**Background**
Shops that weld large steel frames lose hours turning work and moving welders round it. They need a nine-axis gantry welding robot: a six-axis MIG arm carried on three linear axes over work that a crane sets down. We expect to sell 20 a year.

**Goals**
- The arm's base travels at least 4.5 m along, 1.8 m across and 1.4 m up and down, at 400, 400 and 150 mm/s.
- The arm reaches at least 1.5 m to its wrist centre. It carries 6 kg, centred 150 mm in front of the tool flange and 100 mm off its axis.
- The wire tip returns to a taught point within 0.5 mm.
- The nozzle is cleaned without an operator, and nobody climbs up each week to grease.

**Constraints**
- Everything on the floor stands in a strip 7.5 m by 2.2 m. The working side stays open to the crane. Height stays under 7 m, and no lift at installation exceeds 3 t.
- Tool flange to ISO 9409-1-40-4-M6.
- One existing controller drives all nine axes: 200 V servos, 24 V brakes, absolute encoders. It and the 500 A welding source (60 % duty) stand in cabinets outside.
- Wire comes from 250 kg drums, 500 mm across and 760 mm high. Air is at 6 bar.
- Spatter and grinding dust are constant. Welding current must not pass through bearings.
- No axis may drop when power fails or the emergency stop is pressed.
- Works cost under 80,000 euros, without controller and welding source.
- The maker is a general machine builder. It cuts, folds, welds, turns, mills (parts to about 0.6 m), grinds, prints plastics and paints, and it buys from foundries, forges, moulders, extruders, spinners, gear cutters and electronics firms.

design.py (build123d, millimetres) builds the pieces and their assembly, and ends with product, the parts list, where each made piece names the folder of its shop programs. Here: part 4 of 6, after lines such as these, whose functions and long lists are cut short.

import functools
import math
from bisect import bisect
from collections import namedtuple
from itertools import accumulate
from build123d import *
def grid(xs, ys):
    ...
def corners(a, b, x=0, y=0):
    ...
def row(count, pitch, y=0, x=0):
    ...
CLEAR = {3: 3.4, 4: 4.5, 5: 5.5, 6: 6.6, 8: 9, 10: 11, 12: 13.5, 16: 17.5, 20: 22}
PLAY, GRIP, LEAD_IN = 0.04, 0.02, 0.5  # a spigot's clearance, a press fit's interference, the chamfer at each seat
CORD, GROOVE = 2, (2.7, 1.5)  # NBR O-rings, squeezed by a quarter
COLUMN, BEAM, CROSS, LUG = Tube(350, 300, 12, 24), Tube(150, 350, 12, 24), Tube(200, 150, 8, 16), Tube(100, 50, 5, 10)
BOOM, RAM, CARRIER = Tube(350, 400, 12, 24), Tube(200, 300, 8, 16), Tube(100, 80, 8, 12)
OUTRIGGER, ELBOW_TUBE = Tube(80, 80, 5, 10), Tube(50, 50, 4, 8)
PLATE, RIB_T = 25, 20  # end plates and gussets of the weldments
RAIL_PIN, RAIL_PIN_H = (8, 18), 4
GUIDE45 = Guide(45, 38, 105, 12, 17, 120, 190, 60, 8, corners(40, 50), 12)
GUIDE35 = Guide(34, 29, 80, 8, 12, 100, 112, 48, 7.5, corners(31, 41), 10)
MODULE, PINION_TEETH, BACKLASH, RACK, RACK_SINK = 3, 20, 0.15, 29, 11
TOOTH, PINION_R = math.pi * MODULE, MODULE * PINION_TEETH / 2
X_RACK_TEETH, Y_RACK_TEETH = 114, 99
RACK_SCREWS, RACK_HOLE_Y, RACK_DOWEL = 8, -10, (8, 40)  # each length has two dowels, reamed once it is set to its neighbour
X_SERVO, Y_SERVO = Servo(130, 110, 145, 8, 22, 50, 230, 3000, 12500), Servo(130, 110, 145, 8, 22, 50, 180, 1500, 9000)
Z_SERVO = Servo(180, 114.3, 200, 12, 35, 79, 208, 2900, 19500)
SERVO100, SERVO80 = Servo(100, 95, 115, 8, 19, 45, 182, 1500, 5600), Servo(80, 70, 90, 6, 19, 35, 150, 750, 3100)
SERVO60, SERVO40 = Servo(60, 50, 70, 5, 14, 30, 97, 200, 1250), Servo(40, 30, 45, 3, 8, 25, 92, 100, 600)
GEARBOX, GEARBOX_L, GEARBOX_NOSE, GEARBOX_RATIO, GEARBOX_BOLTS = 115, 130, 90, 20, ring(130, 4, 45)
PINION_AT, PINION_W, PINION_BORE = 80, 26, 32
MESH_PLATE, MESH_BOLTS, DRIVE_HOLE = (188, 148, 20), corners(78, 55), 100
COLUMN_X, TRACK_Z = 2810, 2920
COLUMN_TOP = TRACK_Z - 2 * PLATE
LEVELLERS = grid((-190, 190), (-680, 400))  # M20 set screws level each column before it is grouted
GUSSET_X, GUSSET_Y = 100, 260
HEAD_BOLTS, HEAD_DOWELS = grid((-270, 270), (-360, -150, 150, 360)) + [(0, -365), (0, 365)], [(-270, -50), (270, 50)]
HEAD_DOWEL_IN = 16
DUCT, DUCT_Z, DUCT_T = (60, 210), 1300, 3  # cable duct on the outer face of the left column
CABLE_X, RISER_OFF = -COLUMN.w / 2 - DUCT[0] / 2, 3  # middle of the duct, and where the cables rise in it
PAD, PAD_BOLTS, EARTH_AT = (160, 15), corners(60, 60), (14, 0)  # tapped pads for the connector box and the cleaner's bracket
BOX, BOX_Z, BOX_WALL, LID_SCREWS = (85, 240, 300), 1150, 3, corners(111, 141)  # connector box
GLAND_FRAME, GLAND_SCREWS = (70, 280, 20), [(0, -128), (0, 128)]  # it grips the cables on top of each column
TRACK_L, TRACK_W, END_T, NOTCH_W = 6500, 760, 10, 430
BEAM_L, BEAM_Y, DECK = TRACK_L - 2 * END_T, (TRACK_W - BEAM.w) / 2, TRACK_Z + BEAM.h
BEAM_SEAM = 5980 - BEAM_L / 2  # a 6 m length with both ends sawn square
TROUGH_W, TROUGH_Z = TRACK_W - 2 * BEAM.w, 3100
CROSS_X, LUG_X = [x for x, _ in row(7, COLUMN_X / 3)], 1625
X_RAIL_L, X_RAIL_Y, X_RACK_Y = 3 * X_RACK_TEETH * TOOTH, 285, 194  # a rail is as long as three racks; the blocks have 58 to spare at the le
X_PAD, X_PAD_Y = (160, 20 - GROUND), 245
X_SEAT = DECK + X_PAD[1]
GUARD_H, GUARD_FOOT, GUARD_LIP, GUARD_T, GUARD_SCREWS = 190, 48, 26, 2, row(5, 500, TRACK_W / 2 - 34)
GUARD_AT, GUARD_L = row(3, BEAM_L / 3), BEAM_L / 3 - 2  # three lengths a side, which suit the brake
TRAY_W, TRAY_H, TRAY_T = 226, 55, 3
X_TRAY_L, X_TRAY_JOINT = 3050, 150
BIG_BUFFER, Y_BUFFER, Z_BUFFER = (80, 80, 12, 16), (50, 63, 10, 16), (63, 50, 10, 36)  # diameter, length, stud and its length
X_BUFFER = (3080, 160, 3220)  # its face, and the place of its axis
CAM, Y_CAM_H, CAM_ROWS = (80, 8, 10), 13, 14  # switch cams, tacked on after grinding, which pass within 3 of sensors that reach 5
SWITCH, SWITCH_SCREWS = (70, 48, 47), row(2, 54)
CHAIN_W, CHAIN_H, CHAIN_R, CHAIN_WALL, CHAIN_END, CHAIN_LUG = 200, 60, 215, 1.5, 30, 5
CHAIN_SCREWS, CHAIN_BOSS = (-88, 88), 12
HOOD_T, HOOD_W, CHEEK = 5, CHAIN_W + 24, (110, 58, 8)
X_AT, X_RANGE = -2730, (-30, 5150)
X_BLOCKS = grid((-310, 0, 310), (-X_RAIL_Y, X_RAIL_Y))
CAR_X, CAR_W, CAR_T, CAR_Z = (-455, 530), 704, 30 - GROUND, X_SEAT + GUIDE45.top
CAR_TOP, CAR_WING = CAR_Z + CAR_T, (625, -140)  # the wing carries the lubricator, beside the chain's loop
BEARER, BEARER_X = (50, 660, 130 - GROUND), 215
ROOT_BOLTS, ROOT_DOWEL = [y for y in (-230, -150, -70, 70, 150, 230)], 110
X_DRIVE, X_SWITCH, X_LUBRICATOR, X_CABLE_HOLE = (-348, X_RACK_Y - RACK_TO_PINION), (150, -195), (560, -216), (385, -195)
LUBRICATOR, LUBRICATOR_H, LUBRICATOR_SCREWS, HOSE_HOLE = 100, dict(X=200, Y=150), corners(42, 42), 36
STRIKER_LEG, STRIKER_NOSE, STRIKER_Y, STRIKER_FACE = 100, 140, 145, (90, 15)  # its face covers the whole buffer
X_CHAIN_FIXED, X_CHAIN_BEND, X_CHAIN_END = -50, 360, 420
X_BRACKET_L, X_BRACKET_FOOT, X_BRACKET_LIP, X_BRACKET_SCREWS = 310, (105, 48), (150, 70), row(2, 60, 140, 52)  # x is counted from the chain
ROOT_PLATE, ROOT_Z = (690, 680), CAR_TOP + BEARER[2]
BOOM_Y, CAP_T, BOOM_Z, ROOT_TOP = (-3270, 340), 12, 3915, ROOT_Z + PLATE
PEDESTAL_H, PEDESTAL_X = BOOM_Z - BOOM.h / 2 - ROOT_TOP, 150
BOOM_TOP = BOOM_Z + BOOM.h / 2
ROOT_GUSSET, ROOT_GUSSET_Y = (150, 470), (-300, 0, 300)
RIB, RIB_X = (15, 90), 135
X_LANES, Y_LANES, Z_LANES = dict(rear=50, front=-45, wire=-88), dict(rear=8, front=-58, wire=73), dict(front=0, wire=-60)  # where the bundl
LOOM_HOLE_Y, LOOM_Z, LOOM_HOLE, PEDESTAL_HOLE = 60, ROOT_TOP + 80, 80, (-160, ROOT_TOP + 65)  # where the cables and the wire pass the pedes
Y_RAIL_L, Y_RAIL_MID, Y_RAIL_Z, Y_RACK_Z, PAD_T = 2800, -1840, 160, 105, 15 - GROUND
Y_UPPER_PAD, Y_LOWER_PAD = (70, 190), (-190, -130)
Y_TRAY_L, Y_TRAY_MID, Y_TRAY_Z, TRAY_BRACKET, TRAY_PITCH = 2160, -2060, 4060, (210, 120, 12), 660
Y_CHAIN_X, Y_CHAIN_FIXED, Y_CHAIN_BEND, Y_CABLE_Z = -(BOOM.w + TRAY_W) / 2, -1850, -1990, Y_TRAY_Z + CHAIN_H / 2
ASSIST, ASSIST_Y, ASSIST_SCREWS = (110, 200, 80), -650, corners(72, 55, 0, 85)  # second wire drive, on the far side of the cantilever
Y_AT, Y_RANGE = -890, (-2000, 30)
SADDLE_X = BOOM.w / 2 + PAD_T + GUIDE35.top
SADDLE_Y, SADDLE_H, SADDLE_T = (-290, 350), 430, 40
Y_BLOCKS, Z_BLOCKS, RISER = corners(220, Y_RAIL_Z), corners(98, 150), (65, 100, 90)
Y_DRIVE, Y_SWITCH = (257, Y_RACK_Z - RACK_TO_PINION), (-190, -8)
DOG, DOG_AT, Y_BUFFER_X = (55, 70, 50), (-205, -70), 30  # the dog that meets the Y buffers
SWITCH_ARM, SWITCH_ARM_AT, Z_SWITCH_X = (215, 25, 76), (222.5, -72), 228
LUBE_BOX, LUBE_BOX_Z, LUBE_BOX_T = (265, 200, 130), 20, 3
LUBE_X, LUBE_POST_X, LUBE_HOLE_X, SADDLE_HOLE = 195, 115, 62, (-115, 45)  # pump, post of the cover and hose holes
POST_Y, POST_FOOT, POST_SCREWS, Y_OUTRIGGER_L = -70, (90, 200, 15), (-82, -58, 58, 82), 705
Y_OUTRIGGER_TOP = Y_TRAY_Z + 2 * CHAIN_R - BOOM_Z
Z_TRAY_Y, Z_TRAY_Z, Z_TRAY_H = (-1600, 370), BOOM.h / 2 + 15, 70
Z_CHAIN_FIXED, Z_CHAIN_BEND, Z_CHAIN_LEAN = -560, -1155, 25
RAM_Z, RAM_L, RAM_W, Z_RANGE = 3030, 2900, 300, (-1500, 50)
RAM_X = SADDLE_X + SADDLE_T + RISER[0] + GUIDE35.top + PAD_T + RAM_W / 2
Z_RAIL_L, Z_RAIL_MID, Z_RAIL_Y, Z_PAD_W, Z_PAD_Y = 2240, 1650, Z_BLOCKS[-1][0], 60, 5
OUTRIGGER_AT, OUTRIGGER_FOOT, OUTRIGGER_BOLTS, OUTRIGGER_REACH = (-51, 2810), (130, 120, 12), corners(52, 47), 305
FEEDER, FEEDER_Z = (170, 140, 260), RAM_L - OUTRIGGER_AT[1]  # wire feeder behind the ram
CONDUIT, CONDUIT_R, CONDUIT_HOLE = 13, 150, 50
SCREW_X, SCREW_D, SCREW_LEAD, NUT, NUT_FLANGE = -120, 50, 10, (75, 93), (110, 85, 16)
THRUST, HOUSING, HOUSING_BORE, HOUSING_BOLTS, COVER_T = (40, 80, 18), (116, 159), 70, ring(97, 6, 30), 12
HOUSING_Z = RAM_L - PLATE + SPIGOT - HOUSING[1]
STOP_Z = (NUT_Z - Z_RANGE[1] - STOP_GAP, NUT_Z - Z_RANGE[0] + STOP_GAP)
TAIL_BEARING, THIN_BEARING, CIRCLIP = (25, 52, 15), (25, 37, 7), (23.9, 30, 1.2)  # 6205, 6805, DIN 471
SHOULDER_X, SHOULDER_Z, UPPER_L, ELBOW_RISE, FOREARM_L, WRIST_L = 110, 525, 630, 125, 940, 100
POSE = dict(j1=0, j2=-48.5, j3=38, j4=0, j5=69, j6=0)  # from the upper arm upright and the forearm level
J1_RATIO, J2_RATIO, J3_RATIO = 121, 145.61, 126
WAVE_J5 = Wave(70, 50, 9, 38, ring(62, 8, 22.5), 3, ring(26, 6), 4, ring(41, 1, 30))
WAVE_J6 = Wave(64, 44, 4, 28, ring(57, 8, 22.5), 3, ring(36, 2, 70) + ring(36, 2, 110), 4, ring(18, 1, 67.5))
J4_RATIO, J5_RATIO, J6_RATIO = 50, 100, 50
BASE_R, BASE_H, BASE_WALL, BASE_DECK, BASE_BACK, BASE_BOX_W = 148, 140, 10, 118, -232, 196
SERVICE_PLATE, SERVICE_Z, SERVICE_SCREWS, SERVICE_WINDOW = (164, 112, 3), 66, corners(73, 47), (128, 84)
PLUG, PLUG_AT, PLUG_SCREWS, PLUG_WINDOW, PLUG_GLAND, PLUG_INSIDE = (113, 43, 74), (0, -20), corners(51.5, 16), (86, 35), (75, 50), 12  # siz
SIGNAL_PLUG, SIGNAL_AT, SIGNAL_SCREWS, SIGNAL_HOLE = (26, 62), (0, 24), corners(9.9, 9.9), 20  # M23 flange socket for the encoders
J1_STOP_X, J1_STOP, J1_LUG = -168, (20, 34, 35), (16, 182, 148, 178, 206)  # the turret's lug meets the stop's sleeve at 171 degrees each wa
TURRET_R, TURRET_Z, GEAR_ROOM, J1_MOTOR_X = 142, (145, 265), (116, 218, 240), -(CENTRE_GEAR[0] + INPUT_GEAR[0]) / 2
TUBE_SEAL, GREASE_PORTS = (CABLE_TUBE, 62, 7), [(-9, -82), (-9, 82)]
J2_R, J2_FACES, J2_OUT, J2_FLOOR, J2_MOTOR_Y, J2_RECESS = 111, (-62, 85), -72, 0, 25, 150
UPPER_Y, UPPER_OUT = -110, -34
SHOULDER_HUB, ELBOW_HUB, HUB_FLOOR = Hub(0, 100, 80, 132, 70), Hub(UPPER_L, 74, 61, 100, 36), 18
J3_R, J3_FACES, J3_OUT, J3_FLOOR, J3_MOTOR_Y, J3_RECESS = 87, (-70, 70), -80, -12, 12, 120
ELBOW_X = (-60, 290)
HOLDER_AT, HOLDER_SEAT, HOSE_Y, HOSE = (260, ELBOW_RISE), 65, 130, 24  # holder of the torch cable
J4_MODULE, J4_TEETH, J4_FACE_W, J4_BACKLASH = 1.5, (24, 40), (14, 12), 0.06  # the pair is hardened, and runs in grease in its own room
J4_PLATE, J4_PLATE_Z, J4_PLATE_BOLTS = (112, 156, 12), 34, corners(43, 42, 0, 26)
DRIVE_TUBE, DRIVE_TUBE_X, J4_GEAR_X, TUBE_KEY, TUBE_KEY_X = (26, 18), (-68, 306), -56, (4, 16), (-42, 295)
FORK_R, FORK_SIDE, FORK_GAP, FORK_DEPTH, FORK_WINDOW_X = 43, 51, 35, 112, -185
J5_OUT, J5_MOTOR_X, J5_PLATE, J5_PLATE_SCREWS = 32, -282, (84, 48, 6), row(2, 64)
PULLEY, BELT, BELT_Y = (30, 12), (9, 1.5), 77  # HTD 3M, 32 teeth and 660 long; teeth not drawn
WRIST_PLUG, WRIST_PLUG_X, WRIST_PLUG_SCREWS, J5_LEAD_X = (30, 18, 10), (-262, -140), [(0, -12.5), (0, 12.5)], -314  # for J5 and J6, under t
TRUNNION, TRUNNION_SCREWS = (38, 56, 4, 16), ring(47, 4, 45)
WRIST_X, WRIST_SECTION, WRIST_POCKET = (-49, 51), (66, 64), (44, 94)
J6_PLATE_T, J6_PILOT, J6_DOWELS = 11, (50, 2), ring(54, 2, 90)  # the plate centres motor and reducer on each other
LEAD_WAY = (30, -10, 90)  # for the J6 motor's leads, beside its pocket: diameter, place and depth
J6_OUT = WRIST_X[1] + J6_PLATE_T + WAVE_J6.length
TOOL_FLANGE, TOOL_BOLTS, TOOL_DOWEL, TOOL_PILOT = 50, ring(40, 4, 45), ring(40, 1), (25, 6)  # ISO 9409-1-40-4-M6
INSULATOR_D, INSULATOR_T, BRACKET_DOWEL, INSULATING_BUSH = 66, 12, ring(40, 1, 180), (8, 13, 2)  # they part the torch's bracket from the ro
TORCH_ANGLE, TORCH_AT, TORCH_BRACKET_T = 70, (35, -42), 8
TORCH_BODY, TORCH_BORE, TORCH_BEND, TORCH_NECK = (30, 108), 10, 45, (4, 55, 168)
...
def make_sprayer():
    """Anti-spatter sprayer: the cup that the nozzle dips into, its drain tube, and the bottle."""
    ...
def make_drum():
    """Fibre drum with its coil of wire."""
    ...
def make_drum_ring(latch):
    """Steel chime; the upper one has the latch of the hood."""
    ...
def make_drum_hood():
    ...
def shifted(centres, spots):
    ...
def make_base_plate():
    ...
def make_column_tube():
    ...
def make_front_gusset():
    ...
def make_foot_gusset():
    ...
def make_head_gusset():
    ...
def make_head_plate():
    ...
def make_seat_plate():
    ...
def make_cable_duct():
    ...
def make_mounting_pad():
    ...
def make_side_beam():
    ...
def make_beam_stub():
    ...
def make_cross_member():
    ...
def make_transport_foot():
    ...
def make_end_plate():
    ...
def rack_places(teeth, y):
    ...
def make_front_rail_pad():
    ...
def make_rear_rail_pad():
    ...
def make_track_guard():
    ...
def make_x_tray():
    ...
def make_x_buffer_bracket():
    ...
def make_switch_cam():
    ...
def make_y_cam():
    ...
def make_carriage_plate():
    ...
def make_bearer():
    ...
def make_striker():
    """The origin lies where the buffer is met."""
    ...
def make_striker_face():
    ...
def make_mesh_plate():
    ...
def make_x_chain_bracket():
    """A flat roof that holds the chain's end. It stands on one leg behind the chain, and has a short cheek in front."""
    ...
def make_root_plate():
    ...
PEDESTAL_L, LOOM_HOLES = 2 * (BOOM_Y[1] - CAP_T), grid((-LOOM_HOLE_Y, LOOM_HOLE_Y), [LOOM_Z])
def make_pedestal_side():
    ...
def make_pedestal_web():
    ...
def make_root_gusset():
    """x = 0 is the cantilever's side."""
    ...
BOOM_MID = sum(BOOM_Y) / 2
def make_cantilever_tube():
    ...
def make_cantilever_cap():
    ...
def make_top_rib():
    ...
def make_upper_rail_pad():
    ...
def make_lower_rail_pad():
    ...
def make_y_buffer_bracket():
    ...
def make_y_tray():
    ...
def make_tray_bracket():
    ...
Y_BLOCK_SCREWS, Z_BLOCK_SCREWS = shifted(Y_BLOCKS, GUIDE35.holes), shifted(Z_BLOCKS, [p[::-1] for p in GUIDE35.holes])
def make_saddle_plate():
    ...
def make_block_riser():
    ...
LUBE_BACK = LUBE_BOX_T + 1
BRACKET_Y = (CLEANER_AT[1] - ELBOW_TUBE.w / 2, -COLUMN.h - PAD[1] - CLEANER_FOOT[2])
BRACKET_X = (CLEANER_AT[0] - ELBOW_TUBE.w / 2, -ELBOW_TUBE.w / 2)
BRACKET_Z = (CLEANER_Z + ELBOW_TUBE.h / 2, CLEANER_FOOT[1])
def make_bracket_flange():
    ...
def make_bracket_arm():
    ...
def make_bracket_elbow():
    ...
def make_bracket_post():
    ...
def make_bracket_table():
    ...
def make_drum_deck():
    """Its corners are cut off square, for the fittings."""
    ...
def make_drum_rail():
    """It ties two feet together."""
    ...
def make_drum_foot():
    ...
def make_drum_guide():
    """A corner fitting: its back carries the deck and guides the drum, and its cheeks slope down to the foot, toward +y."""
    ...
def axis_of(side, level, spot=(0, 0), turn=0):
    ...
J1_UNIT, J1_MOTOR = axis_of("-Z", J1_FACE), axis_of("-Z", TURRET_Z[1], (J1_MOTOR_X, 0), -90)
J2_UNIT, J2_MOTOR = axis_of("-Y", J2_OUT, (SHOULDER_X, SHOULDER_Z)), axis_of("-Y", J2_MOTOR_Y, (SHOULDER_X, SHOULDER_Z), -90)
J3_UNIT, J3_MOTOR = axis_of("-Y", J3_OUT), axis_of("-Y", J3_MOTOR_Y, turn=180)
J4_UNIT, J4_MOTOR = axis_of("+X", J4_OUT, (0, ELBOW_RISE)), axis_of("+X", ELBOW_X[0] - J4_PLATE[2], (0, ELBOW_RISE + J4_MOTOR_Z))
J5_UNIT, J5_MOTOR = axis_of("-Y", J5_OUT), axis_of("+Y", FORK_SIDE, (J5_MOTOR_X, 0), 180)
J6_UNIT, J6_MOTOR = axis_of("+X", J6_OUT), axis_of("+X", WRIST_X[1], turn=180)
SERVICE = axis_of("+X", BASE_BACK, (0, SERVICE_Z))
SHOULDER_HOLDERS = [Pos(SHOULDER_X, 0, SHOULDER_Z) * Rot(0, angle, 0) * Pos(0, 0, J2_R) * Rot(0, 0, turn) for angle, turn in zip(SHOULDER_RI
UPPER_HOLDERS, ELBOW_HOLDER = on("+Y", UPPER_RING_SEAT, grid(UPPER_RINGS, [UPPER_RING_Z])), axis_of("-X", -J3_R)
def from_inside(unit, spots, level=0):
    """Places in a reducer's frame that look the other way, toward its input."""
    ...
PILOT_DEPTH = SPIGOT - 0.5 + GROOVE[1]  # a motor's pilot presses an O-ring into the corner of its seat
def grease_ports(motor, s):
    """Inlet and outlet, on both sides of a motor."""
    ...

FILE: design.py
@piece
def make_trunnion():
    """z = 0 lies on the fork's cheek; the J6 cables pass through it."""
    d, flange, t, bore = TRUNNION
    shoulder = FORK_SIDE - WRIST_SECTION[0] / 2
    with BuildPart() as pin:
        turned(steps(-t, (flange, 0), (d - PLAY, shoulder - 2), (28, shoulder), (THIN_BEARING[0] + GRIP / 2, shoulder + THIN_BEARING[2])), steps(-t, (bore, shoulder + THIN_BEARING[2])))
        drill(on("-Z", -t, TRUNNION_SCREWS), CLEAR[4], t)
    return pin.part


J5_SCREW_Y = WRIST_POCKET[0] / 2 + 4.5


@piece
def make_wrist_body():
    (back, front), (w, h), (across, depth) = WRIST_X, WRIST_SECTION, WRIST_POCKET
    with BuildPart() as body:
        with BuildSketch(FRONT) as side:
            with Locations(((back + front) / 2, 0)):
                Rectangle(front - back, h)
            fillet(side.vertices().group_by(Axis.X)[0], 12)
        extrude(amount=w / 2, both=True)
        note("profile", on("+Y", w / 2), depth=w)
        pocket(on("+X", front), across, across, 10.5, depth)
        recess(on("+X", front, [(LEAD_WAY[1], 0)]), LEAD_WAY[0], LEAD_WAY[2])
        tap(within(J6_UNIT, flat(WAVE_J6.bolts, front - J6_OUT)), 3, 8)
        ream(on("+X", front, J6_DOWELS), 3, 5, through=False)
        recess(on("+Y", w / 2), WAVE_J5.hub, w / 2 - J5_OUT)
        drill(from_inside(J5_UNIT, WAVE_J5.hub_bolts), CLEAR[4], J5_OUT - across / 2)
        ream(from_inside(J5_UNIT, WAVE_J5.pin), 3, 4, through=False)
        recess(on("-Y", -w / 2), THIN_BEARING[1] - GRIP, THIN_BEARING[2], fit=True)
        recess(on("-Y", THIN_BEARING[2] - w / 2), 34, w / 2 - THIN_BEARING[2] + J5_SCREW_Y)
    return body.part


@piece
def make_j6_plate():
    with BuildPart() as plate:
        turned(steps(0, (WAVE_J6.case, J6_PLATE_T)), steps(0, (SERVO40.pilot, J6_PLATE_T - J6_PILOT[1]), (J6_PILOT[0], J6_PLATE_T)))
        tap(on("-Z", 0, motor_bolts(SERVO40)), 3, J6_PLATE_T, through=True)
        drill(on("-Z", 0, WAVE_J6.bolts), CLEAR[3], J6_PLATE_T)
        ream(on("-Z", 0, J6_DOWELS), 3 + PLAY / 2, 5, through=False)
    return plate.part


@piece
def make_tool_flange():
    """z = 0 lies on the reducer."""
    t = WRIST_L - J6_OUT
    with BuildPart() as flange:
        turned(steps(-2, (TOOL_FLANGE, t)), steps(-2, (WAVE_J6.hub, 0), (10, t - TOOL_PILOT[1]), (TOOL_PILOT[0], t)))
        counterbore(flat(WAVE_J6.hub_bolts, t), WAVE_J6.hub_screw, t, 5)
        tap(flat(TOOL_BOLTS, t), 6, t + 2, through=True)
        ream(flat(TOOL_DOWEL, t), 6, 6, through=False)
        ream(on("-Z", 0, WAVE_J6.pin), 3, t - TOOL_PILOT[1])
    return flange.part


@piece
def make_insulating_flange():
    """z = 0 lies on the tool flange. A spigot and a dowel on each side locate it and the torch's bracket."""
    (pilot, depth), t = TOOL_PILOT, INSULATOR_T
    with BuildPart() as flange:
        turned(steps(1 - depth, (pilot - PLAY / 2, 0), (INSULATOR_D, t), (pilot - PLAY / 2, t + depth - 1)), steps(1 - depth, (10, t + depth - 1)))
        drill(flat(TOOL_BOLTS, t), CLEAR[6], t)
        ream(on("-Z", 0, TOOL_DOWEL) + flat(BRACKET_DOWEL, t), 6 + PLAY / 4, 6, through=False)
    return flange.part


TORCH_SEAT = Rot(0, -TORCH_ANGLE, 0) * Pos(TORCH_AT[0], 0, TORCH_AT[1])


@piece
def make_torch_bracket():
    """A flat arm, cranked to lie along the torch; x = 0 lies on the insulating flange."""
    t, r, half, a = TORCH_BRACKET_T, INSULATOR_D / 2, MOUNT_D / 2, math.radians(TORCH_ANGLE)
    tip = (TORCH_SEAT * Pos(MOUNT_X + half + 2, 0, MOUNT_H + t / 2)).position
    knee = tip.Z - (tip.X - t / 2) * math.tan(a)
    side = [(r / 2, -r), (r, -r / 2), (r, r / 2), (half, r), (half, 2 * tip.Z)]
    with BuildPart() as bracket:
        folded(FRONT, [(t / 2, -r), (t / 2, knee), (tip.X, tip.Z)], t, 2 * r)
        slab(Plane.YZ, outline(*side, *[(-y, z) for y, z in side[::-1]]), *both(2 * tip.Z), mode=Mode.INTERSECT)
        drill(on("+X", t, TOOL_BOLTS), INSULATING_BUSH[0] + 0.2, t)
        ream(on("+X", t), TOOL_PILOT[0], t)
        ream(on("+X", t, BRACKET_DOWEL), 6, t)
        ream(within(TORCH_SEAT, on("-Z", MOUNT_H, TORCH_DOWELS)), 4, t)
        drill(within(TORCH_SEAT, on("-Z", MOUNT_H, TORCH_SCREWS)), CLEAR[5], t)
    return bracket.part


# ---------------------------------------------------------------- places

def toward(side, level, spots, turn=0):
    return [at * Rot(0, 0, turn) for at in on(side, level, spots)]


def side_beams(start, end):
    """Places of a stretch of the rear beam, and of its fellow in front, which is turned round."""
    return [Rot(0, 0, turn) * Pos((start + end) / 2, BEAM_Y, TRACK_Z + BEAM.h / 2) for turn in (0, 180)]


def round_column(z, sides):
    """Places of gussets on a column, each reaching outward."""
    places = {"-X": toward("+Z", z, grid([-COLUMN.w / 2], (-GUSSET_Y, GUSSET_Y)), 180), "+X": flat(grid([COLUMN.w / 2], (-GUSSET_Y, GUSSET_Y)), z),
              "-Y": toward("+Z", z, grid((-GUSSET_X, GUSSET_X), [-COLUMN.h]), -90), "+Y": toward("+Z", z, grid((-GUSSET_X, GUSSET_X), [COLUMN.h]), 90)}
    return within(COLUMNS, [at for side in sides for at in places[side]])


def on_seams(z):
    """Places of gussets that stand in the groove between a column's two tubes."""
    x = COLUMN.w / 2 - COLUMN.r + math.sqrt(COLUMN.r ** 2 - (COLUMN.r - RIB_T / 2) ** 2)
    return within(COLUMNS, [Rot(0, 0, turn) * Pos(x, 0, z) for turn in (0, 180)])


def cams(switch, travel, z, height=CAM[2]):
    """Along x: the cams for one end, for home and for the other end."""
    ends = (travel[0] - 30, sum(travel) / 2, travel[1] + 30)
    return flat([(switch[0] + x, switch[1] + y) for x, (y, _) in zip(ends, row(3, CAM_ROWS))], z + height / 2)


def in_mesh(gap, pinion):
    """Turns a pinion so that a tooth stands in its rack's gap."""
    return Rot(0, 0, math.degrees((gap - pinion) % TOOTH / PINION_R))


def motor_screws(at, s):
    return from_inside(at, motor_bolts(s), -motor_flange(s))


def rail_screws(rails, g, length):
    return within(rails, flat(rail_holes(g, length), g.h - g.sink))


FLIP, OVER = Rot(180, 0, 0), Rot(0, 180, 0)
COLUMNS = LEFT, RIGHT = flat([(-COLUMN_X, 0), (COLUMN_X, 0)])
BOX_PAD, CLEANER_PAD = LEFT * axis_of("-X", -COLUMN.w / 2, (0, BOX_Z)), RIGHT * axis_of("-Y", -COLUMN.h, (0, CLEANER_Z))
CONNECTOR_BOX, CLEANER = LEFT * Pos(-COLUMN.w / 2 - PAD[1], 0, BOX_Z), RIGHT * Pos(*CLEANER_AT, sum(CLEANER_FOOT[1:]))
GUARDS, X_RAILS = [Pos(x, 0, DECK) * Rot(0, 0, turn) for x, _ in GUARD_AT for turn in (180, 0)], flat(corners(X_RAIL_L / 2, X_RAIL_Y), X_SEAT)
X_RACK_AT = flat(row(6, X_RACK_TEETH * TOOTH, X_RACK_Y), X_SEAT)
X_STOPS = [axis_of(side, way * (X_BUFFER[0] + BIG_BUFFER[1]), X_BUFFER[1:]) for side, way in (("+X", -1), ("-X", 1))]
BOX_LID, GLANDS = BOX_PAD * Pos(0, 0, PAD[1] + BOX[0]), within(COLUMNS, [Pos(CABLE_X, 0, TRACK_Z)])
STAND = [Pos(*DRUM_AT, 0) * Rot(0, 0, turn) for turn in range(0, 360, 90)]
DRUM_BASE = Pos(*DRUM_AT, DRUM_DECK_Z + DRUM_DECK[1])

CAR = Pos(X_AT, 0, 0)
X_MESH = CAR * Pos(*X_DRIVE, CAR_TOP)
X_GEARBOX = X_MESH * axis_of("-Z", MESH_PLATE[2], turn=180)
X_OUTPUT, X_MOTOR = X_GEARBOX * in_mesh(0, X_AT + X_DRIVE[0]), X_GEARBOX * Pos(0, 0, -GEARBOX_L)
X_SENSOR, X_PUMP, X_BRACKET = CAR * axis_of("-Z", CAR_Z, X_SWITCH), CAR * Pos(*X_LUBRICATOR, CAR_TOP), CAR * Pos(X_CHAIN_END, 0, CAR_TOP)
STRIKERS = [Pos(way * X_BUFFER[0] - end, STRIKER_Y, X_BUFFER[2]) * Rot(0, 0, 90 - 90 * way) for way, end in zip((-1, 1), X_RANGE)]
STRIKER_FACES = [Pos(at.position.X, *X_BUFFER[1:]) * Rot(0, 0, turn) for at, turn in zip(STRIKERS, (180, 0))]
BOOM_SIDE, ASSIST_FEEDER = CAR * axis_of("+X", BOOM.w / 2, (Y_RAIL_MID, BOOM_Z)), CAR * axis_of("-X", -BOOM.w / 2, (ASSIST_Y, Y_CABLE_Z))
Y_RAILS, Y_RACK_AT = within(BOOM_SIDE, flat(grid([0], (-Y_RAIL_Z, Y_RAIL_Z)), PAD_T)), within(BOOM_SIDE, flat(rack_places(Y_RACK_TEETH, Y_RACK_Z), PAD_T))
Y_STOPS = [CAR * axis_of(side, Y_AT + DOG_AT[0] + end + way * (DOG[1] / 2 + Y_BUFFER[1]), (BOOM.w / 2 + Y_BUFFER_X, BOOM_Z + DOG_AT[1])) for side, way, end in zip(("+Y", "-Y"), (-1, 1), Y_RANGE)]

SADDLE = CAR * Pos(SADDLE_X, Y_AT, BOOM_Z)
Y_MESH = SADDLE * axis_of("+X", SADDLE_T, Y_DRIVE)
MESHES, Y_GEARBOX = [X_MESH, Y_MESH], Y_MESH * axis_of("-Z", MESH_PLATE[2], turn=-90)
Y_OUTPUT, Y_MOTOR = Y_GEARBOX * in_mesh(Y_RAIL_MID + Y_RACK_TEETH * TOOTH / 2, Y_AT + Y_DRIVE[0]), Y_GEARBOX * Pos(0, 0, -GEARBOX_L)
Y_SENSOR = SADDLE * axis_of("-X", 0, Y_SWITCH)
Z_SENSOR = SADDLE * axis_of("-Y", SWITCH_ARM_AT[0] - SWITCH_ARM[1] / 2, (Z_SWITCH_X, SWITCH_ARM_AT[1]), -90)
SHELF, POST = SADDLE * Pos(0, SADDLE_Y[0], LUBE_BOX_Z), SADDLE * Pos(SADDLE_T / 2, POST_Y, 0)
Y_PUMP, Y_HOOD = SHELF * axis_of("-Y", -LUBE_BACK, (LUBE_X, 0)), SADDLE * Pos(Y_CHAIN_X - SADDLE_X, POST_Y, Y_OUTRIGGER_TOP)

RAM_AT = CAR * Pos(RAM_X, Y_AT, RAM_Z)
RAM_SIDES = within(RAM_AT * Pos(0, 0, RAM_L / 2), [Location(), FLIP])
RAM_BACK = RAM_AT * axis_of("-X", -RAM_W / 2, (0, Z_RAIL_MID), -90)
Z_RAILS, SCREW = [RAM_BACK * Rot(0, 0, turn) * Pos(0, -Z_RAIL_Y, PAD_T) for turn in (0, 180)], RAM_AT * Pos(SCREW_X, 0, 0)
RAIL_PINS = {body: within(rails, flat(rail_pins(guide, length), RAIL_PIN_H - RAIL_PIN[1])) for body, rails, guide, length in (
    ("frame", [at for at in X_RAILS if at.position.Y > 0], GUIDE45, X_RAIL_L), ("carriage", Y_RAILS[1:], GUIDE35, Y_RAIL_L), ("ram", Z_RAILS, GUIDE35, Z_RAIL_L))}
RACKS = (("frame", X_RACK_AT, X_RACK_TEETH), ("carriage", Y_RACK_AT, Y_RACK_TEETH))
RACK_BOLTS, RACK_PINS = ({body: within(racks, flat(holes(teeth), RACK - depth)) for body, racks, teeth in RACKS} for holes, depth in ((rack_holes, RACK_SINK), (rack_dowels, RACK_DOWEL[1])))
Z_MOTOR, Z_STOPS = SCREW * axis_of("-Z", RAM_L), [SCREW * Pos(0, 0, STOP_Z[0]), SCREW * Pos(0, 0, STOP_Z[1]) * FLIP]
THRUSTS, TAIL = within(SCREW, [Pos(0, 0, HOUSING_Z + k * THRUST[2]) for k in (0, 1)]), SCREW * Pos(0, 0, SCREW_FOOT - TAIL_BEARING[2])
OUTRIGGER_Y = -RAM_W / 2 - OUTRIGGER_REACH + OUTRIGGER.w / 2
Z_FOOT, Z_HOOD = RAM_AT * axis_of("-Y", -RAM_W / 2, OUTRIGGER_AT), RAM_AT * Pos(-RAM_X, OUTRIGGER_Y, OUTRIGGER_AT[1] + OUTRIGGER.h / 2)
WIRE_FEEDER = RAM_AT * Pos(OUTRIGGER_AT[0], RAM_W / 2, FEEDER_Z)

# Cables and hoses by bundle: diameter, and place across and above the bundle's middle
REAR_LINES = {"X power": (12, -14, -7), "X encoder": (7, 10, -7), "Y power": (12, -1, -7), "Y encoder": (7, 21, -7), "Y switch": (5, -14, 4), "Z switch": (5, -7, 4), "Y pump": (5, 0, 4), "assist": (7, 9, 4)}
FRONT_LINES = {"Z power": (14, 24, -7), "Z encoder": (7, 27, 5), "arm encoders": (10, 20, 14), "arm power": (20, 6, -5), "weld": (26, -20, 0), "gas": (8, 1, 10), "feeder": (7, 10, 10), "X switch": (5, -26, 17), "X pump": (5, -19, 18)}
CLEANER_LINES, CLEANER_Y = {"cleaner": (8, 0, 5), "air": (8, 0, -5)}, 85
LEFT_LINES = tuple((RISER_OFF - v, y + u, d) for y, lines in ((X_LANES["rear"], REAR_LINES), (X_LANES["front"], FRONT_LINES), (CLEANER_Y, CLEANER_LINES)) for d, u, v in lines.values())
RIGHT_LINES = ((0, CLEANER_Y, 18),)

# Each chain: where its fixed end lies, and its lower run, rise, lean and moving end
X_CHAIN = Pos(X_CHAIN_FIXED, 0, TROUGH_Z + TRAY_T), (X_CHAIN_BEND - X_CHAIN_FIXED, 2 * CHAIN_R, 0, X_AT + X_CHAIN_END - X_CHAIN_FIXED)
Y_CHAIN = CAR * Pos(Y_CHAIN_X, Y_CHAIN_FIXED, Y_TRAY_Z) * Rot(0, 0, -90), (Y_CHAIN_FIXED - Y_CHAIN_BEND, 2 * CHAIN_R, 0, Y_CHAIN_FIXED - Y_HOOD.position.Y - OUTRIGGER.w / 2)
Z_TRAY_FLOOR = SADDLE * Pos(-SADDLE_X, Z_CHAIN_FIXED, Z_TRAY_Z + TRAY_T)
Z_CHAIN = Z_TRAY_FLOOR * Rot(0, 0, -90), (Z_CHAIN_FIXED - Z_CHAIN_BEND, Z_HOOD.position.Z - Z_TRAY_FLOOR.position.Z, Z_CHAIN_LEAN, Z_CHAIN_FIXED - OUTRIGGER_Y - OUTRIGGER.w / 2)


def fixed_end(chain, z=CHAIN_LUG):
    return within(chain[0], flat(grid([CHAIN_END], CHAIN_SCREWS), z))


def moving_end(chain, z=HOOD_T):
    return within(chain[0], flat(grid([chain[1][3] + CHAIN_END], CHAIN_SCREWS), chain[1][1] + CHAIN_H + z))


ARM = RAM_AT * OVER
TURRET = ARM * Rot(0, 0, POSE["j1"])
UPPER = TURRET * Pos(SHOULDER_X, 0, SHOULDER_Z) * Rot(0, POSE["j2"] - 90, 0)
ELBOW = UPPER * Pos(UPPER_L, 0, 0) * Rot(0, POSE["j3"] + 90, 0)
FORK = ELBOW * Pos(FOREARM_L, 0, ELBOW_RISE) * Rot(POSE["j4"], 0, 0)
WRIST = FORK * Rot(0, POSE["j5"], 0)
FLANGE = WRIST * Pos(WRIST_L, 0, 0) * Rot(POSE["j6"], 0, 0)
BRACKET, PANEL = FLANGE * Pos(INSULATOR_T, 0, 0), ARM * SERVICE
TORCH, (POWER_SOCKET, SIGNAL_SOCKET) = BRACKET * TORCH_SEAT, from_inside(PANEL, [PLUG_AT, SIGNAL_AT], -SERVICE_PLATE[2])
J1_STOP_AT, CENTRE_BEARINGS = ARM * Pos(J1_STOP_X, 0, BASE_H), [TURRET * Pos(0, 0, z) for z in CENTRE_SEATS]
NOZZLE = TORCH * Plane(torch_neck()[1] + torch_neck()[2] * (TORCH_NECK[2] - 70), (0, 1, 0), torch_neck()[2]).location
U1, U2, U3, U4, U5, U6 = ARM * J1_UNIT, TURRET * J2_UNIT, ELBOW * J3_UNIT, ELBOW * J4_UNIT, FORK * J5_UNIT, WRIST * J6_UNIT  # reducers
M1, M2, M3, M4, M5, M6 = TURRET * J1_MOTOR, TURRET * J2_MOTOR, ELBOW * J3_MOTOR, ELBOW * J4_MOTOR, FORK * J5_MOTOR, WRIST * J6_MOTOR  # motors
OUT2, OUT3, OUT5 = UPPER * axis_of("-Y", J2_OUT), UPPER * axis_of("-Y", J3_OUT, (UPPER_L, 0)), WRIST * J5_UNIT
SEAT2, SEAT3 = TURRET * axis_of("+Y", J2_FACES[1], (SHOULDER_X, SHOULDER_Z), 90), ELBOW * axis_of("+Y", J3_FACES[1], turn=180)  # of the motors' covers
FOREARM = ELBOW * axis_of("+X", 0, (0, ELBOW_RISE))
REAR = FOREARM * Pos(0, 0, ELBOW_X[0])
REAR_FACE = REAR * Pos(0, 0, -J4_PLATE[2])
REAR_LID, J4_ROTOR = REAR_FACE * OVER, M4 * Rot(0, 0, 180 / J4_TEETH[0])
J4_PINION, J4_WHEEL = J4_ROTOR * Pos(0, 0, 4), FOREARM * Pos(0, 0, J4_GEAR_X)
MOTOR_PULLEY, J5_PULLEY = M5 * Pos(0, 0, BELT_Y - FORK_SIDE), FORK * axis_of("+Y", BELT_Y)
BELT_SIDE, CABLE_SIDE, WRIST_BEARING = FORK * axis_of("+Y", FORK_SIDE), FORK * axis_of("-Y", -FORK_SIDE), FORK * axis_of("+Y", -WRIST_SECTION[0] / 2)
LOOM_HOLDERS = within(TURRET, SHOULDER_HOLDERS) + within(UPPER * Pos(0, UPPER_Y, 0), UPPER_HOLDERS) + [ELBOW * ELBOW_HOLDER]
GREASE_PLUGS = {"turret": within(TURRET, flat(GREASE_PORTS, TURRET_Z[1] + 4) + grease_ports(J2_MOTOR, SERVO100)), "upper arm": within([OUT2, OUT3], [Pos(0, 0, HUB_FLOOR)]), "elbow": within(ELBOW, grease_ports(J3_MOTOR, SERVO80))}
WRIST_PLUGS = within(CABLE_SIDE, flat(grid(WRIST_PLUG_X, [0])))


# ---------------------------------------------------------------- the copies

Role = namedtuple("Role", "bodies part places kind")
ROLES = {}


def put(name, body, part, places, kind):
    """The copies of one piece, all on one body or each on that of a list."""
    places = places if isinstance(places, list) else [places]
    ROLES[name] = Role(body if isinstance(body, list) else [body] * len(places), part, places, kind)
    return [at * part for at in places]


def carriers(places):
    """The body of each copy, where places are listed by body."""
    return [body for body, spots in places.items() for _ in spots]


def screws(name, body, m, length, places, standard="ISO4762"):
    return put(name, body, make_screw(standard, m, length), places, {"bought": f"{standard} M{m}x{length}"})


def dowels(name, body, d, length, places):
    return put(name, body, make_dowel(d, length), places, {"bought": f"ISO2338 {d}x{length}"})


def nuts(name, body, m, places):
    return put(name, body, make_nut(m), places, {"bought": f"ISO7040 M{m}"})

def trims(name, body, hole, wall, places):
    return put(name, body, make_trim(hole, wall), places, bought(f"edge trim for a {hole} mm hole in a {wall} mm wall", hole * (wall + 12) / 90, "black rubber", "rubber NBR"))


def made(material, finish):
    return {"material": material, "finish": finish}


def bought(name, grams, finish="steel", material="steel", **more):
    return {"bought": name, "grams": round(grams), "finish": finish, "material": material, **more}


def servo(axis, part, body, s, at, finish="#2b2b2e paint"):
    """Stator, rotor, brake or encoder of an axis's motor."""
    make, share = {"stator": (make_stator, 0.63), "rotor": (make_rotor, 0.22), "brake": (make_brake, 0.13), "encoder": (make_encoder, 0.02)}[part]
    return put(f"{axis} {part}", body, make(s), at, bought(MOTORS[axis], share * s.grams, "steel" if part == "rotor" else finish))


def cycloid_ring(axis, part, body, r, at):
    """The inner or outer rings of a cycloidal reducer's main bearings, or its seal."""
    if part == "oil seal":
        return put(f"{axis} {part}", body, make_ring(r.hub + 0.1, r.hub + RV_BEARING[0], RV_SEAL), at * Pos(0, 0, -RV_FACE - RV_SEAL), bought(REDUCERS[axis], 30, "black rubber", "rubber NBR"))
    return put(f"{axis} main bearing {part}", body, bearing_rings(r.hub, r.hub + RV_BEARING[0], RV_BEARING[1])[part == "outer"], within(at, cycloid_bearings(r)), bought(REDUCERS[axis], r.hub * (1.4 if part == "outer" else 0.66)))


def o_ring(axis, part, body, r, at):
    """The O-ring round a cycloidal reducer's case, or in its output face."""
    bore, z = (r.body - GROOVE[1] - CORD, -r.back - CASE_GROOVE) if part == "case" else (HUB_RING, -GROOVE[1] / 2)
    return put(f"{axis} {part} O-ring", body, make_o_ring(bore), at * Pos(0, 0, z), bought(REDUCERS[axis], 1, "black rubber", "rubber NBR"))


def pilot_ring(axis, body, s, at):
    bore = s.pilot - 2 * CORD
    return put(f"{axis} motor O-ring", body, make_o_ring(bore), at * Pos(0, 0, PILOT_DEPTH - GROOVE[1] / 2), {"bought": f"ORING {bore}x{CORD}"})


def wave_ring(axis, part, body, w, at):
    """The inner or outer ring of a strain-wave unit's crossed rollers."""
    return put(f"{axis} output bearing {part}", body, bearing_rings(w.hub, w.hub + WAVE_BEARING[0], WAVE_BEARING[1])[part == "outer"], at * Pos(0, 0, -w.nose - WAVE_BEARING[1]), bought(REDUCERS[axis], w.hub * (0.32 if part == "outer" else 0.15)))


NAVY, YELLOW, AMBER, TEAL, BROWN, PALE = (f"{colour} paint" for colour in ("#0c0c80", "#c4bc22", "#dba412", "#1f9a9a", "#7c3c18", "#dcdce6"))
S235, S355, A356, AL6061, C45 = "mild steel S235", "structural steel S355", "aluminium A356", "aluminium 6061-T6", "steel C45"
AL5052, STAINLESS, LAMINATE = "aluminium 5052-H32", "stainless steel 304", "phenolic laminate"
BLUE_PLATE, BLUE_TUBE, YELLOW_PLATE, YELLOW_TUBE = made(S235, NAVY), made(S355, NAVY), made(S235, YELLOW), made(S355, YELLOW)
BLACKENED, AMBER_PLATE, AMBER_SHEET = made(S235, "blackened steel"), made(S235, AMBER), made(AL5052, AMBER)
MOTORS = {axis: f"AC servo motor 200 V {s.watts} W with 24 V brake, absolute encoder, shaft seal and thermal protector" + f", on planetary gearbox {GEARBOX_RATIO}:1" * (axis in "XY")
          for axis, s in dict(X=X_SERVO, Y=Y_SERVO, Z=Z_SERVO, J1=SERVO100, J2=SERVO100, J3=SERVO80, J4=SERVO60, J5=SERVO40, J6=SERVO40).items()}
REDUCERS = {"J1": f"cycloidal reducer 50C hollow {J1_RATIO}:1", "J2": f"cycloidal reducer 60N {J2_RATIO}:1", "J3": f"cycloidal reducer 25N {J3_RATIO}:1",
            "J4": f"strain wave reducer 20 hollow {J4_RATIO}:1", "J5": f"strain wave reducer 20 flat {J5_RATIO}:1", "J6": f"strain wave reducer 17 flat {J6_RATIO}:1"}
BALL_SCREW, TORCH_KIT = f"ball screw {SCREW_D} x {SCREW_LEAD} with flanged nut", "MIG robot torch 500 A with collision sensor 24 V"
CLEANER_KIT, DRUM_KIT, PUMP = "torch cleaning station 24 V", "drum of welding wire 250 kg with hood", "grease lubricator 24 V 20 W with ten outlets"
SENSORS, RACK_SET = bought("block of three inductive switches 24 V, range 5 mm", 250, "black plastic", "PBT-GF30"), "{} rack and pinion set, module 3, hardened and ground"
WASHER, LOOM_HOLDER = bought("hardened washer DIN 6340 10.5", 16, "blackened steel"), bought(f"hose holder {HOSE} mm with short post and M6 stud", 30, "black paint", "aluminium")
BLOCK35, THRUST_PAIR = bought("guide block HGW35", 1560), "sealed angular contact bearing 7208-2RS"
TAIL_2RS, THIN_2RS, BOX_KIT = "sealed ball bearing 6205-2RS", "sealed ball bearing 6805-2RS", "connector box with four sockets 400 V and couplings for gas and air"
GLAND, CENTRE_6812 = bought("split cable entry frame with rubber inserts", 380, "black plastic", "PA6"), "ball bearing 6812"


def drag_chain(metres, bends="one way"):
    return bought(f"enclosed drag chain {CHAIN_W} x {CHAIN_H} R{CHAIN_R}, bending {bends}, {metres} m", 3600 * metres, "black plastic", "PA6", flexible=True)


if __name__ == "__main__":
    assembly = Compound(children=[
        *put("Base plate", "frame", make_base_plate(), COLUMNS, BLUE_PLATE),  # Base plate
        *screws("Levelling screw", "frame", 20, PLATE, within(COLUMNS, flat(LEVELLERS, PLATE)), "ISO4026"),  # Levelling screw
        *put("Column tube", "frame", make_column_tube(), within(COLUMNS, flat(grid([0], both(COLUMN.h)), (PLATE + COLUMN_TOP) / 2)), BLUE_TUBE),  # Column tube
        *put("Front gusset", "frame", make_front_gusset(), round_column(PLATE, ["-Y"]), BLUE_PLATE),  # Front gusset
        *put("Foot gusset", "frame", make_foot_gusset(), round_column(PLATE, ["-X", "+X", "+Y"]) + on_seams(PLATE), BLUE_PLATE),  # Foot gusset
        *put("Head gusset", "frame", make_head_gusset(), [at * FLIP for at in round_column(COLUMN_TOP, ["-X", "+X", "-Y", "+Y"])], BLUE_PLATE),  # Head gusset
        *put("Head plate", "frame", make_head_plate(), within(COLUMNS, [Pos(0, 0, COLUMN_TOP)]), BLUE_PLATE),  # Head plate
        *put("Cable duct", "frame", make_cable_duct(), LEFT * Pos(-COLUMN.w / 2 - DUCT[0], 0, (DUCT_Z + COLUMN_TOP) / 2) * Rot(0, 0, -90), BLUE_PLATE),  # Cable duct
        *put("Mounting pad", "frame", make_mounting_pad(), [BOX_PAD, CLEANER_PAD], BLUE_PLATE),  # Mounting pad
        *put("Connector box", "frame", make_connector_box(), CONNECTOR_BOX, bought(BOX_KIT, 5000, NAVY)),  # Connector box
        *screws("Box screw", "frame", 10, 16, within(BOX_PAD, flat(PAD_BOLTS, PAD[1] + BOX_WALL))),  # Box screw
        *screws("Earth screw", "frame", 6, 12, within(BOX_PAD, flat([EARTH_AT], PAD[1] + BOX_WALL))),  # Earth screw
        *put("Box lid", "frame", make_box_lid(), BOX_LID, bought("lid of the connector box", 1650, NAVY)),  # Box lid
        *screws("Lid screw", "frame", 5, 12, within(BOX_LID, flat(LID_SCREWS)), "ISO7380"),  # Lid screw
        *put("Stop button", "frame", make_stop_button(), BOX_LID, bought("emergency stop button 24 V, two break contacts", 90, "red plastic", "PA6")),  # Stop button
        *put("Button nut", "frame", make_button_nut(), BOX_LID * Pos(0, 0, -BOX_WALL) * FLIP, bought("ring nut M22 x 1.5", 6, "black plastic", "PA6")),  # Button nut
        *dowels("Head dowel", "frame", 16, 40, within(COLUMNS, flat(HEAD_DOWELS, COLUMN_TOP + PLATE - HEAD_DOWEL_IN))),  # Head dowel
        *screws("Head bolt", "frame", 20, 45, within(COLUMNS, on("-Z", COLUMN_TOP, HEAD_BOLTS)), "ISO4017"),  # Head bolt

        *put("Seat plate", "frame", make_seat_plate(), within(COLUMNS, [Pos(0, 0, TRACK_Z - PLATE)]), BLUE_PLATE),  # Seat plate
        *put("Left gland", "frame", make_gland_frame(LEFT_LINES), GLANDS[0], GLAND),  # Left gland
        *put("Right gland", "frame", make_gland_frame(RIGHT_LINES), GLANDS[1], GLAND),  # Right gland
        *screws("Gland screw", "frame", 6, 30, within(GLANDS, flat(GLAND_SCREWS, GLAND_FRAME[2]))),  # Gland screw
        *put("Side beam", "frame", make_side_beam(), side_beams(-BEAM_L / 2, BEAM_SEAM), BLUE_TUBE),  # Side beam
        *put("Beam stub", "frame", make_beam_stub(), side_beams(BEAM_SEAM, BEAM_L / 2), BLUE_TUBE),  # Beam stub
        *put("Cross member", "frame", make_cross_member(), flat(grid(CROSS_X, [0]), TROUGH_Z - CROSS.h / 2), BLUE_TUBE),  # Cross member
        *put("Transport foot", "frame", make_transport_foot(), flat(row(2, 2 * LUG_X), TRACK_Z - LUG.h / 2), BLUE_TUBE),  # Transport foot
        *put("End plate", "frame", make_end_plate(), flat(row(2, TRACK_L - END_T), TRACK_Z), made(S235, "#b0a08c paint")),  # End plate
        *put("Front rail pad", "frame", make_front_rail_pad(), toward("+Z", DECK + X_PAD[1] / 2, row(2, X_RAIL_L, -X_PAD_Y), 180), BLUE_PLATE),  # Front rail pad
        *put("Rear rail pad", "frame", make_rear_rail_pad(), flat(row(2, X_RAIL_L, X_PAD_Y), DECK + X_PAD[1] / 2), BLUE_PLATE),  # Rear rail pad
        *put("X tray", "frame", make_x_tray(), flat(row(2, X_TRAY_L, 0, X_TRAY_JOINT), TROUGH_Z), BLUE_PLATE),  # X tray
        *put("X buffer bracket", "frame", make_x_buffer_bracket(), [Pos((at * Pos(0, 0, -PLATE / 2)).position) for at in X_STOPS], BLUE_PLATE),  # X buffer bracket
        *put("X cam", "frame", make_switch_cam(), within(CAR, cams(X_SWITCH, X_RANGE, X_SEAT)), BLUE_PLATE),  # X cam
        *put("X buffer", "frame", make_buffer(BIG_BUFFER), X_STOPS, bought("polyurethane buffer 80 x 80 M12", 300, "white plastic", "TPU")),  # X buffer
        *put("X rail", "frame", make_rail(45, X_RAIL_L), X_RAILS, bought(f"roller guide rail RA45 x {X_RAIL_L:.0f}, holes at {GUIDE45.pitch}", 10.9 * X_RAIL_L)),  # X rail
        *screws("X rail screw", "frame", 12, 40, rail_screws(X_RAILS, GUIDE45, X_RAIL_L)),  # X rail screw
        *put("X rack", "frame", make_rack(X_RACK_TEETH), X_RACK_AT, bought(RACK_SET.format("X"), 6100)),  # X rack
        *put("Track guard", "frame", make_track_guard(), GUARDS, YELLOW_PLATE),  # Track guard
        *screws("Track guard screw", "frame", 6, 12, within(GUARDS, flat(GUARD_SCREWS, GUARD_T)), "ISO7380"),  # Track guard screw
        *screws("X chain screw", "frame", 8, 16, fixed_end(X_CHAIN)),  # X chain screw

        *put("Bracket flange", "frame", make_bracket_flange(), CLEANER_PAD * Pos(0, 0, PAD[1]), BLUE_PLATE),  # Bracket flange
        *put("Bracket arm", "frame", make_bracket_arm(), RIGHT * Pos(0, sum(BRACKET_Y) / 2, CLEANER_Z), BLUE_TUBE),  # Bracket arm
        *put("Bracket elbow", "frame", make_bracket_elbow(), RIGHT * Pos(sum(BRACKET_X) / 2, CLEANER_AT[1], CLEANER_Z), BLUE_TUBE),  # Bracket elbow
        *put("Bracket post", "frame", make_bracket_post(), RIGHT * Pos(*CLEANER_AT, sum(BRACKET_Z) / 2), BLUE_TUBE),  # Bracket post
        *put("Bracket table", "frame", make_bracket_table(), RIGHT * Pos(*CLEANER_AT, CLEANER_FOOT[1]), BLUE_PLATE),  # Bracket table
        *screws("Bracket screw", "frame", 10, 20, within(CLEANER_PAD, flat(PAD_BOLTS, PAD[1] + CLEANER_FOOT[2]))),  # Bracket screw
        *put("Cleaner stand", "frame", make_cleaner_stand(), CLEANER, bought("stand for a torch cleaning station", 4000, "#c4c4e8 paint")),  # Cleaner stand
        *put("Cleaner head", "frame", make_cleaner_head(), CLEANER, bought(CLEANER_KIT, 5500, "#c4c4e8 paint")),  # Cleaner head
        *put("Reamer motor", "frame", make_reamer_motor(), CLEANER * Pos(*REAMER_AT), bought(CLEANER_KIT, 900, "#3c3c48 paint")),  # Reamer motor
        *put("Reamer", "frame", make_reamer(), CLEANER * Pos(*REAMER_AT), bought(CLEANER_KIT, 60)),  # Reamer
        *put("Cleaner knob", "frame", make_cleaner_knob(), CLEANER * axis_of("-Y", REAMER_AT[1] - 42, GAUGE_AT), bought(CLEANER_KIT, 20, "black plastic", "PA6")),  # Cleaner knob
        *screws("Cleaner head screw", "frame", 8, 20, within(CLEANER, on("-Z", CLEANER_NECK - 8, row(2, 90, 55)))),  # Cleaner head screw
        *put("Cleaner top", "frame", make_cleaner_top(), CLEANER, bought(CLEANER_KIT, 900, NAVY)),  # Cleaner top
        *screws("Cleaner top screw", "frame", 6, 20, within(CLEANER, flat(TOP_SCREWS, CLEANER_TOP + 10))),  # Cleaner top screw
        *put("Wire cutter", "frame", make_wire_cutter(), CLEANER, bought("pneumatic wire cutter", 2700, "#3c3c48 paint")),  # Wire cutter
        *put("Sprayer", "frame", make_sprayer(), CLEANER, bought("anti-spatter sprayer", 1200, "#3c3c48 paint")),  # Sprayer
        *screws("Cleaner module screw", "frame", 6, 60, within(CLEANER, on("-X", -CLEANER_HALF - 50, MODULE_SCREWS) + on("+X", CLEANER_HALF + 50, MODULE_SCREWS))),  # Cleaner module screw
        *screws("Cleaner screw", "frame", 8, 16, within(CLEANER, flat(CLEANER_SCREWS, 8))),  # Cleaner screw
        *put("Drum foot", "frame", make_drum_foot(), within(STAND, [Pos(DRUM_FOOT_AT, DRUM_FOOT_AT, 0)]), made(S235, "#6a6a6a paint")),  # Drum foot
        *put("Drum rail", "frame", make_drum_rail(), within(STAND, [Pos(0, DRUM_DECK[0] / 2 - DRUM_RAIL.w / 2, DRUM_FOOT[1] + DRUM_RAIL.h / 2)]), made(S355, "#b4b4a4 paint")),  # Drum rail
        *put("Drum deck", "frame", make_drum_deck(), Pos(*DRUM_AT, DRUM_DECK_Z), made(S235, "#6a6a6a paint")),  # Drum deck
        *put("Drum guide", "frame", make_drum_guide(), within(STAND, [Rot(0, 0, -45) * Pos(0, DRUM_ROOM / 2, DRUM_FOOT[1])]), made(S235, "#b4b4a4 paint")),  # Drum guide
        *put("Wire drum", "frame", make_drum(), DRUM_BASE, bought(DRUM_KIT, 258000, "#eee08a paint", "card")),  # Wire drum
        *put("Drum chime", "frame", make_drum_ring(False), DRUM_BASE, bought(DRUM_KIT, 900, "black paint")),  # Drum chime
        *put("Drum clamp ring", "frame", make_drum_ring(True), DRUM_BASE * Pos(0, 0, DRUM[1] - 36) * Rot(0, 0, -90), bought(DRUM_KIT, 1000, "black paint")),  # Drum clamp ring
        *put("Drum hood", "frame", make_drum_hood(), DRUM_BASE * Pos(0, 0, DRUM[1]), bought(DRUM_KIT, 1500, "#a8a8a8 plastic", "PC")),  # Drum hood

        *put("X block", "carriage", make_guide_block(45), within(CAR, flat(X_BLOCKS, X_SEAT)), bought("roller guide block RA45GM", 4300)),  # X block
        *put("Carriage plate", "carriage", make_carriage_plate(), CAR * Pos(0, 0, CAR_Z), made(S235, TEAL)),  # Carriage plate
        *screws("X block screw", "carriage", 12, 50, within(CAR, flat(shifted(X_BLOCKS, GUIDE45.holes), CAR_TOP))),  # X block screw
        *put("Bearer", "carriage", make_bearer(), [CAR * Rot(0, 0, turn) * Pos(BEARER_X, 0, CAR_TOP + BEARER[2] / 2) for turn in (0, 180)], YELLOW_PLATE),  # Bearer
        *put("Striker", "carriage", make_striker(), STRIKERS, made(S235, TEAL)),  # Striker
        *put("Striker face", "carriage", make_striker_face(), STRIKER_FACES, made(S235, TEAL)),  # Striker face
        *put("X switch", "carriage", make_switch(), X_SENSOR, SENSORS),  # X switch
        *screws("X switch screw", "carriage", 5, 20, within(X_SENSOR, flat(SWITCH_SCREWS, 10))),  # X switch screw
        *put("X mesh plate", "carriage", make_mesh_plate(), X_MESH, BLACKENED),  # X mesh plate
        *put("X gearbox case", "carriage", make_gearbox(), X_GEARBOX, bought(MOTORS["X"], 4500)),  # X gearbox case
        *put("X gearbox output", "X pinion", make_gearbox_output(), X_OUTPUT, bought(MOTORS["X"], 3500)),  # X gearbox output
        *put("X pinion", "X pinion", make_pinion(), X_OUTPUT * Pos(0, 0, PINION_AT), bought(RACK_SET.format("X"), 410)),  # X pinion
        *servo("X", "stator", "carriage", X_SERVO, X_MOTOR),  # X stator
        *servo("X", "rotor", "X rotor", X_SERVO, X_MOTOR),  # X rotor
        *servo("X", "brake", "carriage", X_SERVO, X_MOTOR),  # X brake
        *servo("X", "encoder", "carriage", X_SERVO, X_MOTOR),  # X encoder
        *put("X lubricator", "carriage", make_lubricator(LUBRICATOR_H["X"]), X_PUMP, bought(PUMP, 1300, TEAL, "PA6")),  # X lubricator
        *put("X lubricator lid", "carriage", make_lubricator_lid(), X_PUMP * Pos(0, 0, LUBRICATOR_H["X"] - 14), bought(PUMP, 100, "white plastic", "PA6")),  # X lubricator lid
        *screws("X lubricator screw", "carriage", 6, 20, within(X_PUMP, flat(LUBRICATOR_SCREWS, 8))),  # X lubricator screw
        *put("X chain bracket", "carriage", make_x_chain_bracket(), X_BRACKET, made(S235, BROWN)),  # X chain bracket
        *screws("X bracket screw", "carriage", 8, 20, within(X_BRACKET, flat(X_BRACKET_SCREWS, HOOD_T))),  # X bracket screw
        *put("X chain", "carriage", make_chain(*X_CHAIN[1]), X_CHAIN[0], drag_chain(3.75)),  # X chain
        *screws("X chain end screw", "carriage", 8, 16, moving_end(X_CHAIN)),  # X chain end screw
        *trims("Carriage trim", "carriage", HOSE_HOLE, CAR_T, CAR * Pos(*X_CABLE_HOLE, CAR_TOP)),  # Carriage trim

        *put("Root plate", "carriage", make_root_plate(), CAR * Pos(0, 0, ROOT_Z), YELLOW_PLATE),  # Root plate
        *dowels("Root dowel", "carriage", 16, 50, within(CAR, flat([(BEARER_X, -ROOT_DOWEL), (-BEARER_X, ROOT_DOWEL)], ROOT_Z - PLATE))),  # Root dowel
        *screws("Root bolt", "carriage", 20, 55, within(CAR, flat(grid((-BEARER_X, BEARER_X), ROOT_BOLTS), ROOT_TOP)), "ISO4017"),  # Root bolt
        *put("Pedestal side", "carriage", make_pedestal_side(), within(CAR, flat(row(2, 2 * PEDESTAL_X - RIB_T), ROOT_TOP)), YELLOW_PLATE),  # Pedestal side
        *put("Pedestal web", "carriage", make_pedestal_web(), within(CAR, flat(grid([0], both(PEDESTAL_L - RIB_T)), ROOT_TOP)), YELLOW_PLATE),  # Pedestal web
        *put("Root gusset", "carriage", make_root_gusset(), [CAR * Rot(0, 0, turn) * Pos(BOOM.w / 2, y, ROOT_TOP) for turn in (0, 180) for y in ROOT_GUSSET_Y], YELLOW_PLATE),  # Root gusset
        *put("Cantilever tube", "carriage", make_cantilever_tube(), CAR * Pos(0, BOOM_MID, BOOM_Z), YELLOW_TUBE),  # Cantilever tube
        *put("Cantilever cap", "carriage", make_cantilever_cap(), within(CAR, flat([(0, BOOM_Y[0] + CAP_T / 2), (0, BOOM_Y[1] - CAP_T / 2)], BOOM_Z)), YELLOW_PLATE),  # Cantilever cap
        *put("Top rib", "carriage", make_top_rib(), within(CAR, flat(row(2, 2 * RIB_X), BOOM_TOP)), YELLOW_PLATE),  # Top rib
        *put("Upper rail pad", "carriage", make_upper_rail_pad(), BOOM_SIDE * Pos(0, sum(Y_UPPER_PAD) / 2, PAD_T / 2), YELLOW_PLATE),  # Upper rail pad
        *put("Lower rail pad", "carriage", make_lower_rail_pad(), BOOM_SIDE * Pos(0, sum(Y_LOWER_PAD) / 2, PAD_T / 2), YELLOW_PLATE),  # Lower rail pad
        *put("Y buffer bracket", "carriage", make_y_buffer_bracket(), [Pos((at * Pos(-Y_BUFFER_X, 0, -RIB_T / 2)).position) for at in Y_STOPS], YELLOW_PLATE),  # Y buffer bracket
        *put("Y cam", "carriage", make_y_cam(), within(BOOM_SIDE, cams((Y_AT + Y_SWITCH[0] - Y_RAIL_MID, Y_SWITCH[1]), Y_RANGE, 0, Y_CAM_H)), YELLOW_PLATE),  # Y cam
        *put("Tray bracket", "carriage", make_tray_bracket(), [CAR * Pos(-BOOM.w / 2, y, Y_TRAY_Z - TRAY_T) * OVER for y, _ in row(4, TRAY_PITCH, 0, Y_TRAY_MID)], YELLOW_PLATE),  # Tray bracket
        *put("Y tray", "carriage", make_y_tray(), CAR * Pos(Y_CHAIN_X, Y_TRAY_MID, Y_TRAY_Z - TRAY_T) * Rot(0, 0, 90), YELLOW_PLATE),  # Y tray
        *put("Y buffer", "carriage", make_buffer(Y_BUFFER), Y_STOPS, bought("solid polyurethane buffer 50 x 63 M10, 90 Shore A", 165, "#c8b070 plastic", "TPU")),  # Y buffer
        *put("Y rail", "carriage", make_rail(35, Y_RAIL_L), Y_RAILS, bought(f"guide rail HGR35 x {Y_RAIL_L}", 6.3 * Y_RAIL_L)),  # Y rail
        *screws("Y rail screw", "carriage", 8, 30, rail_screws(Y_RAILS, GUIDE35, Y_RAIL_L)),  # Y rail screw
        *put("Y rack", "carriage", make_rack(Y_RACK_TEETH), Y_RACK_AT, bought(RACK_SET.format("Y"), 5400)),  # Y rack
        *screws("Rack screw", carriers(RACK_BOLTS), 8, 30, sum(RACK_BOLTS.values(), [])),  # Rack screw
        *dowels("Rack dowel", carriers(RACK_PINS), *RACK_DOWEL, sum(RACK_PINS.values(), [])),  # Rack dowel
        *screws("Y chain screw", "carriage", 8, 20, fixed_end(Y_CHAIN)),  # Y chain screw
        *nuts("Y chain nut", "carriage", 8, [at * FLIP for at in fixed_end(Y_CHAIN, -TRAY_T)]),  # Y chain nut
        *put("Assist feeder", "carriage", make_assist_feeder(), ASSIST_FEEDER, bought("assist wire feeder 42 V 100 W, torque-controlled, with insulated drive block", 3500, "#2b2b2e paint")),  # Assist feeder
        *screws("Assist feeder screw", "carriage", 8, 20, within(ASSIST_FEEDER, flat(ASSIST_SCREWS, 8))),  # Assist feeder screw
        *trims("Pedestal trim", "carriage", LOOM_HOLE, RIB_T, within(CAR, on("+X", PEDESTAL_X, LOOM_HOLES) + on("-X", -PEDESTAL_X, LOOM_HOLES))),  # Pedestal trim
        *trims("Pedestal conduit trim", "carriage", CONDUIT_HOLE, RIB_T, within(CAR, on("+X", PEDESTAL_X, [PEDESTAL_HOLE]) + on("-X", -PEDESTAL_X, [PEDESTAL_HOLE]))),  # Pedestal conduit trim

        *put("Y block", "saddle", make_guide_block(35), within(SADDLE, on("+X", -GUIDE35.top, Y_BLOCKS)), BLOCK35),  # Y block
        *put("Saddle plate", "saddle", make_saddle_plate(), SADDLE, YELLOW_PLATE),  # Saddle plate
        *screws("Y block screw", "saddle", 10, 45, within(SADDLE, on("+X", SADDLE_T - 11, Y_BLOCK_SCREWS))),  # Y block screw
        *put("Block riser", "saddle", make_block_riser(), [SADDLE * Pos(SADDLE_T + RISER[0] / 2, *spot) for spot in Z_BLOCKS], BLACKENED),  # Block riser
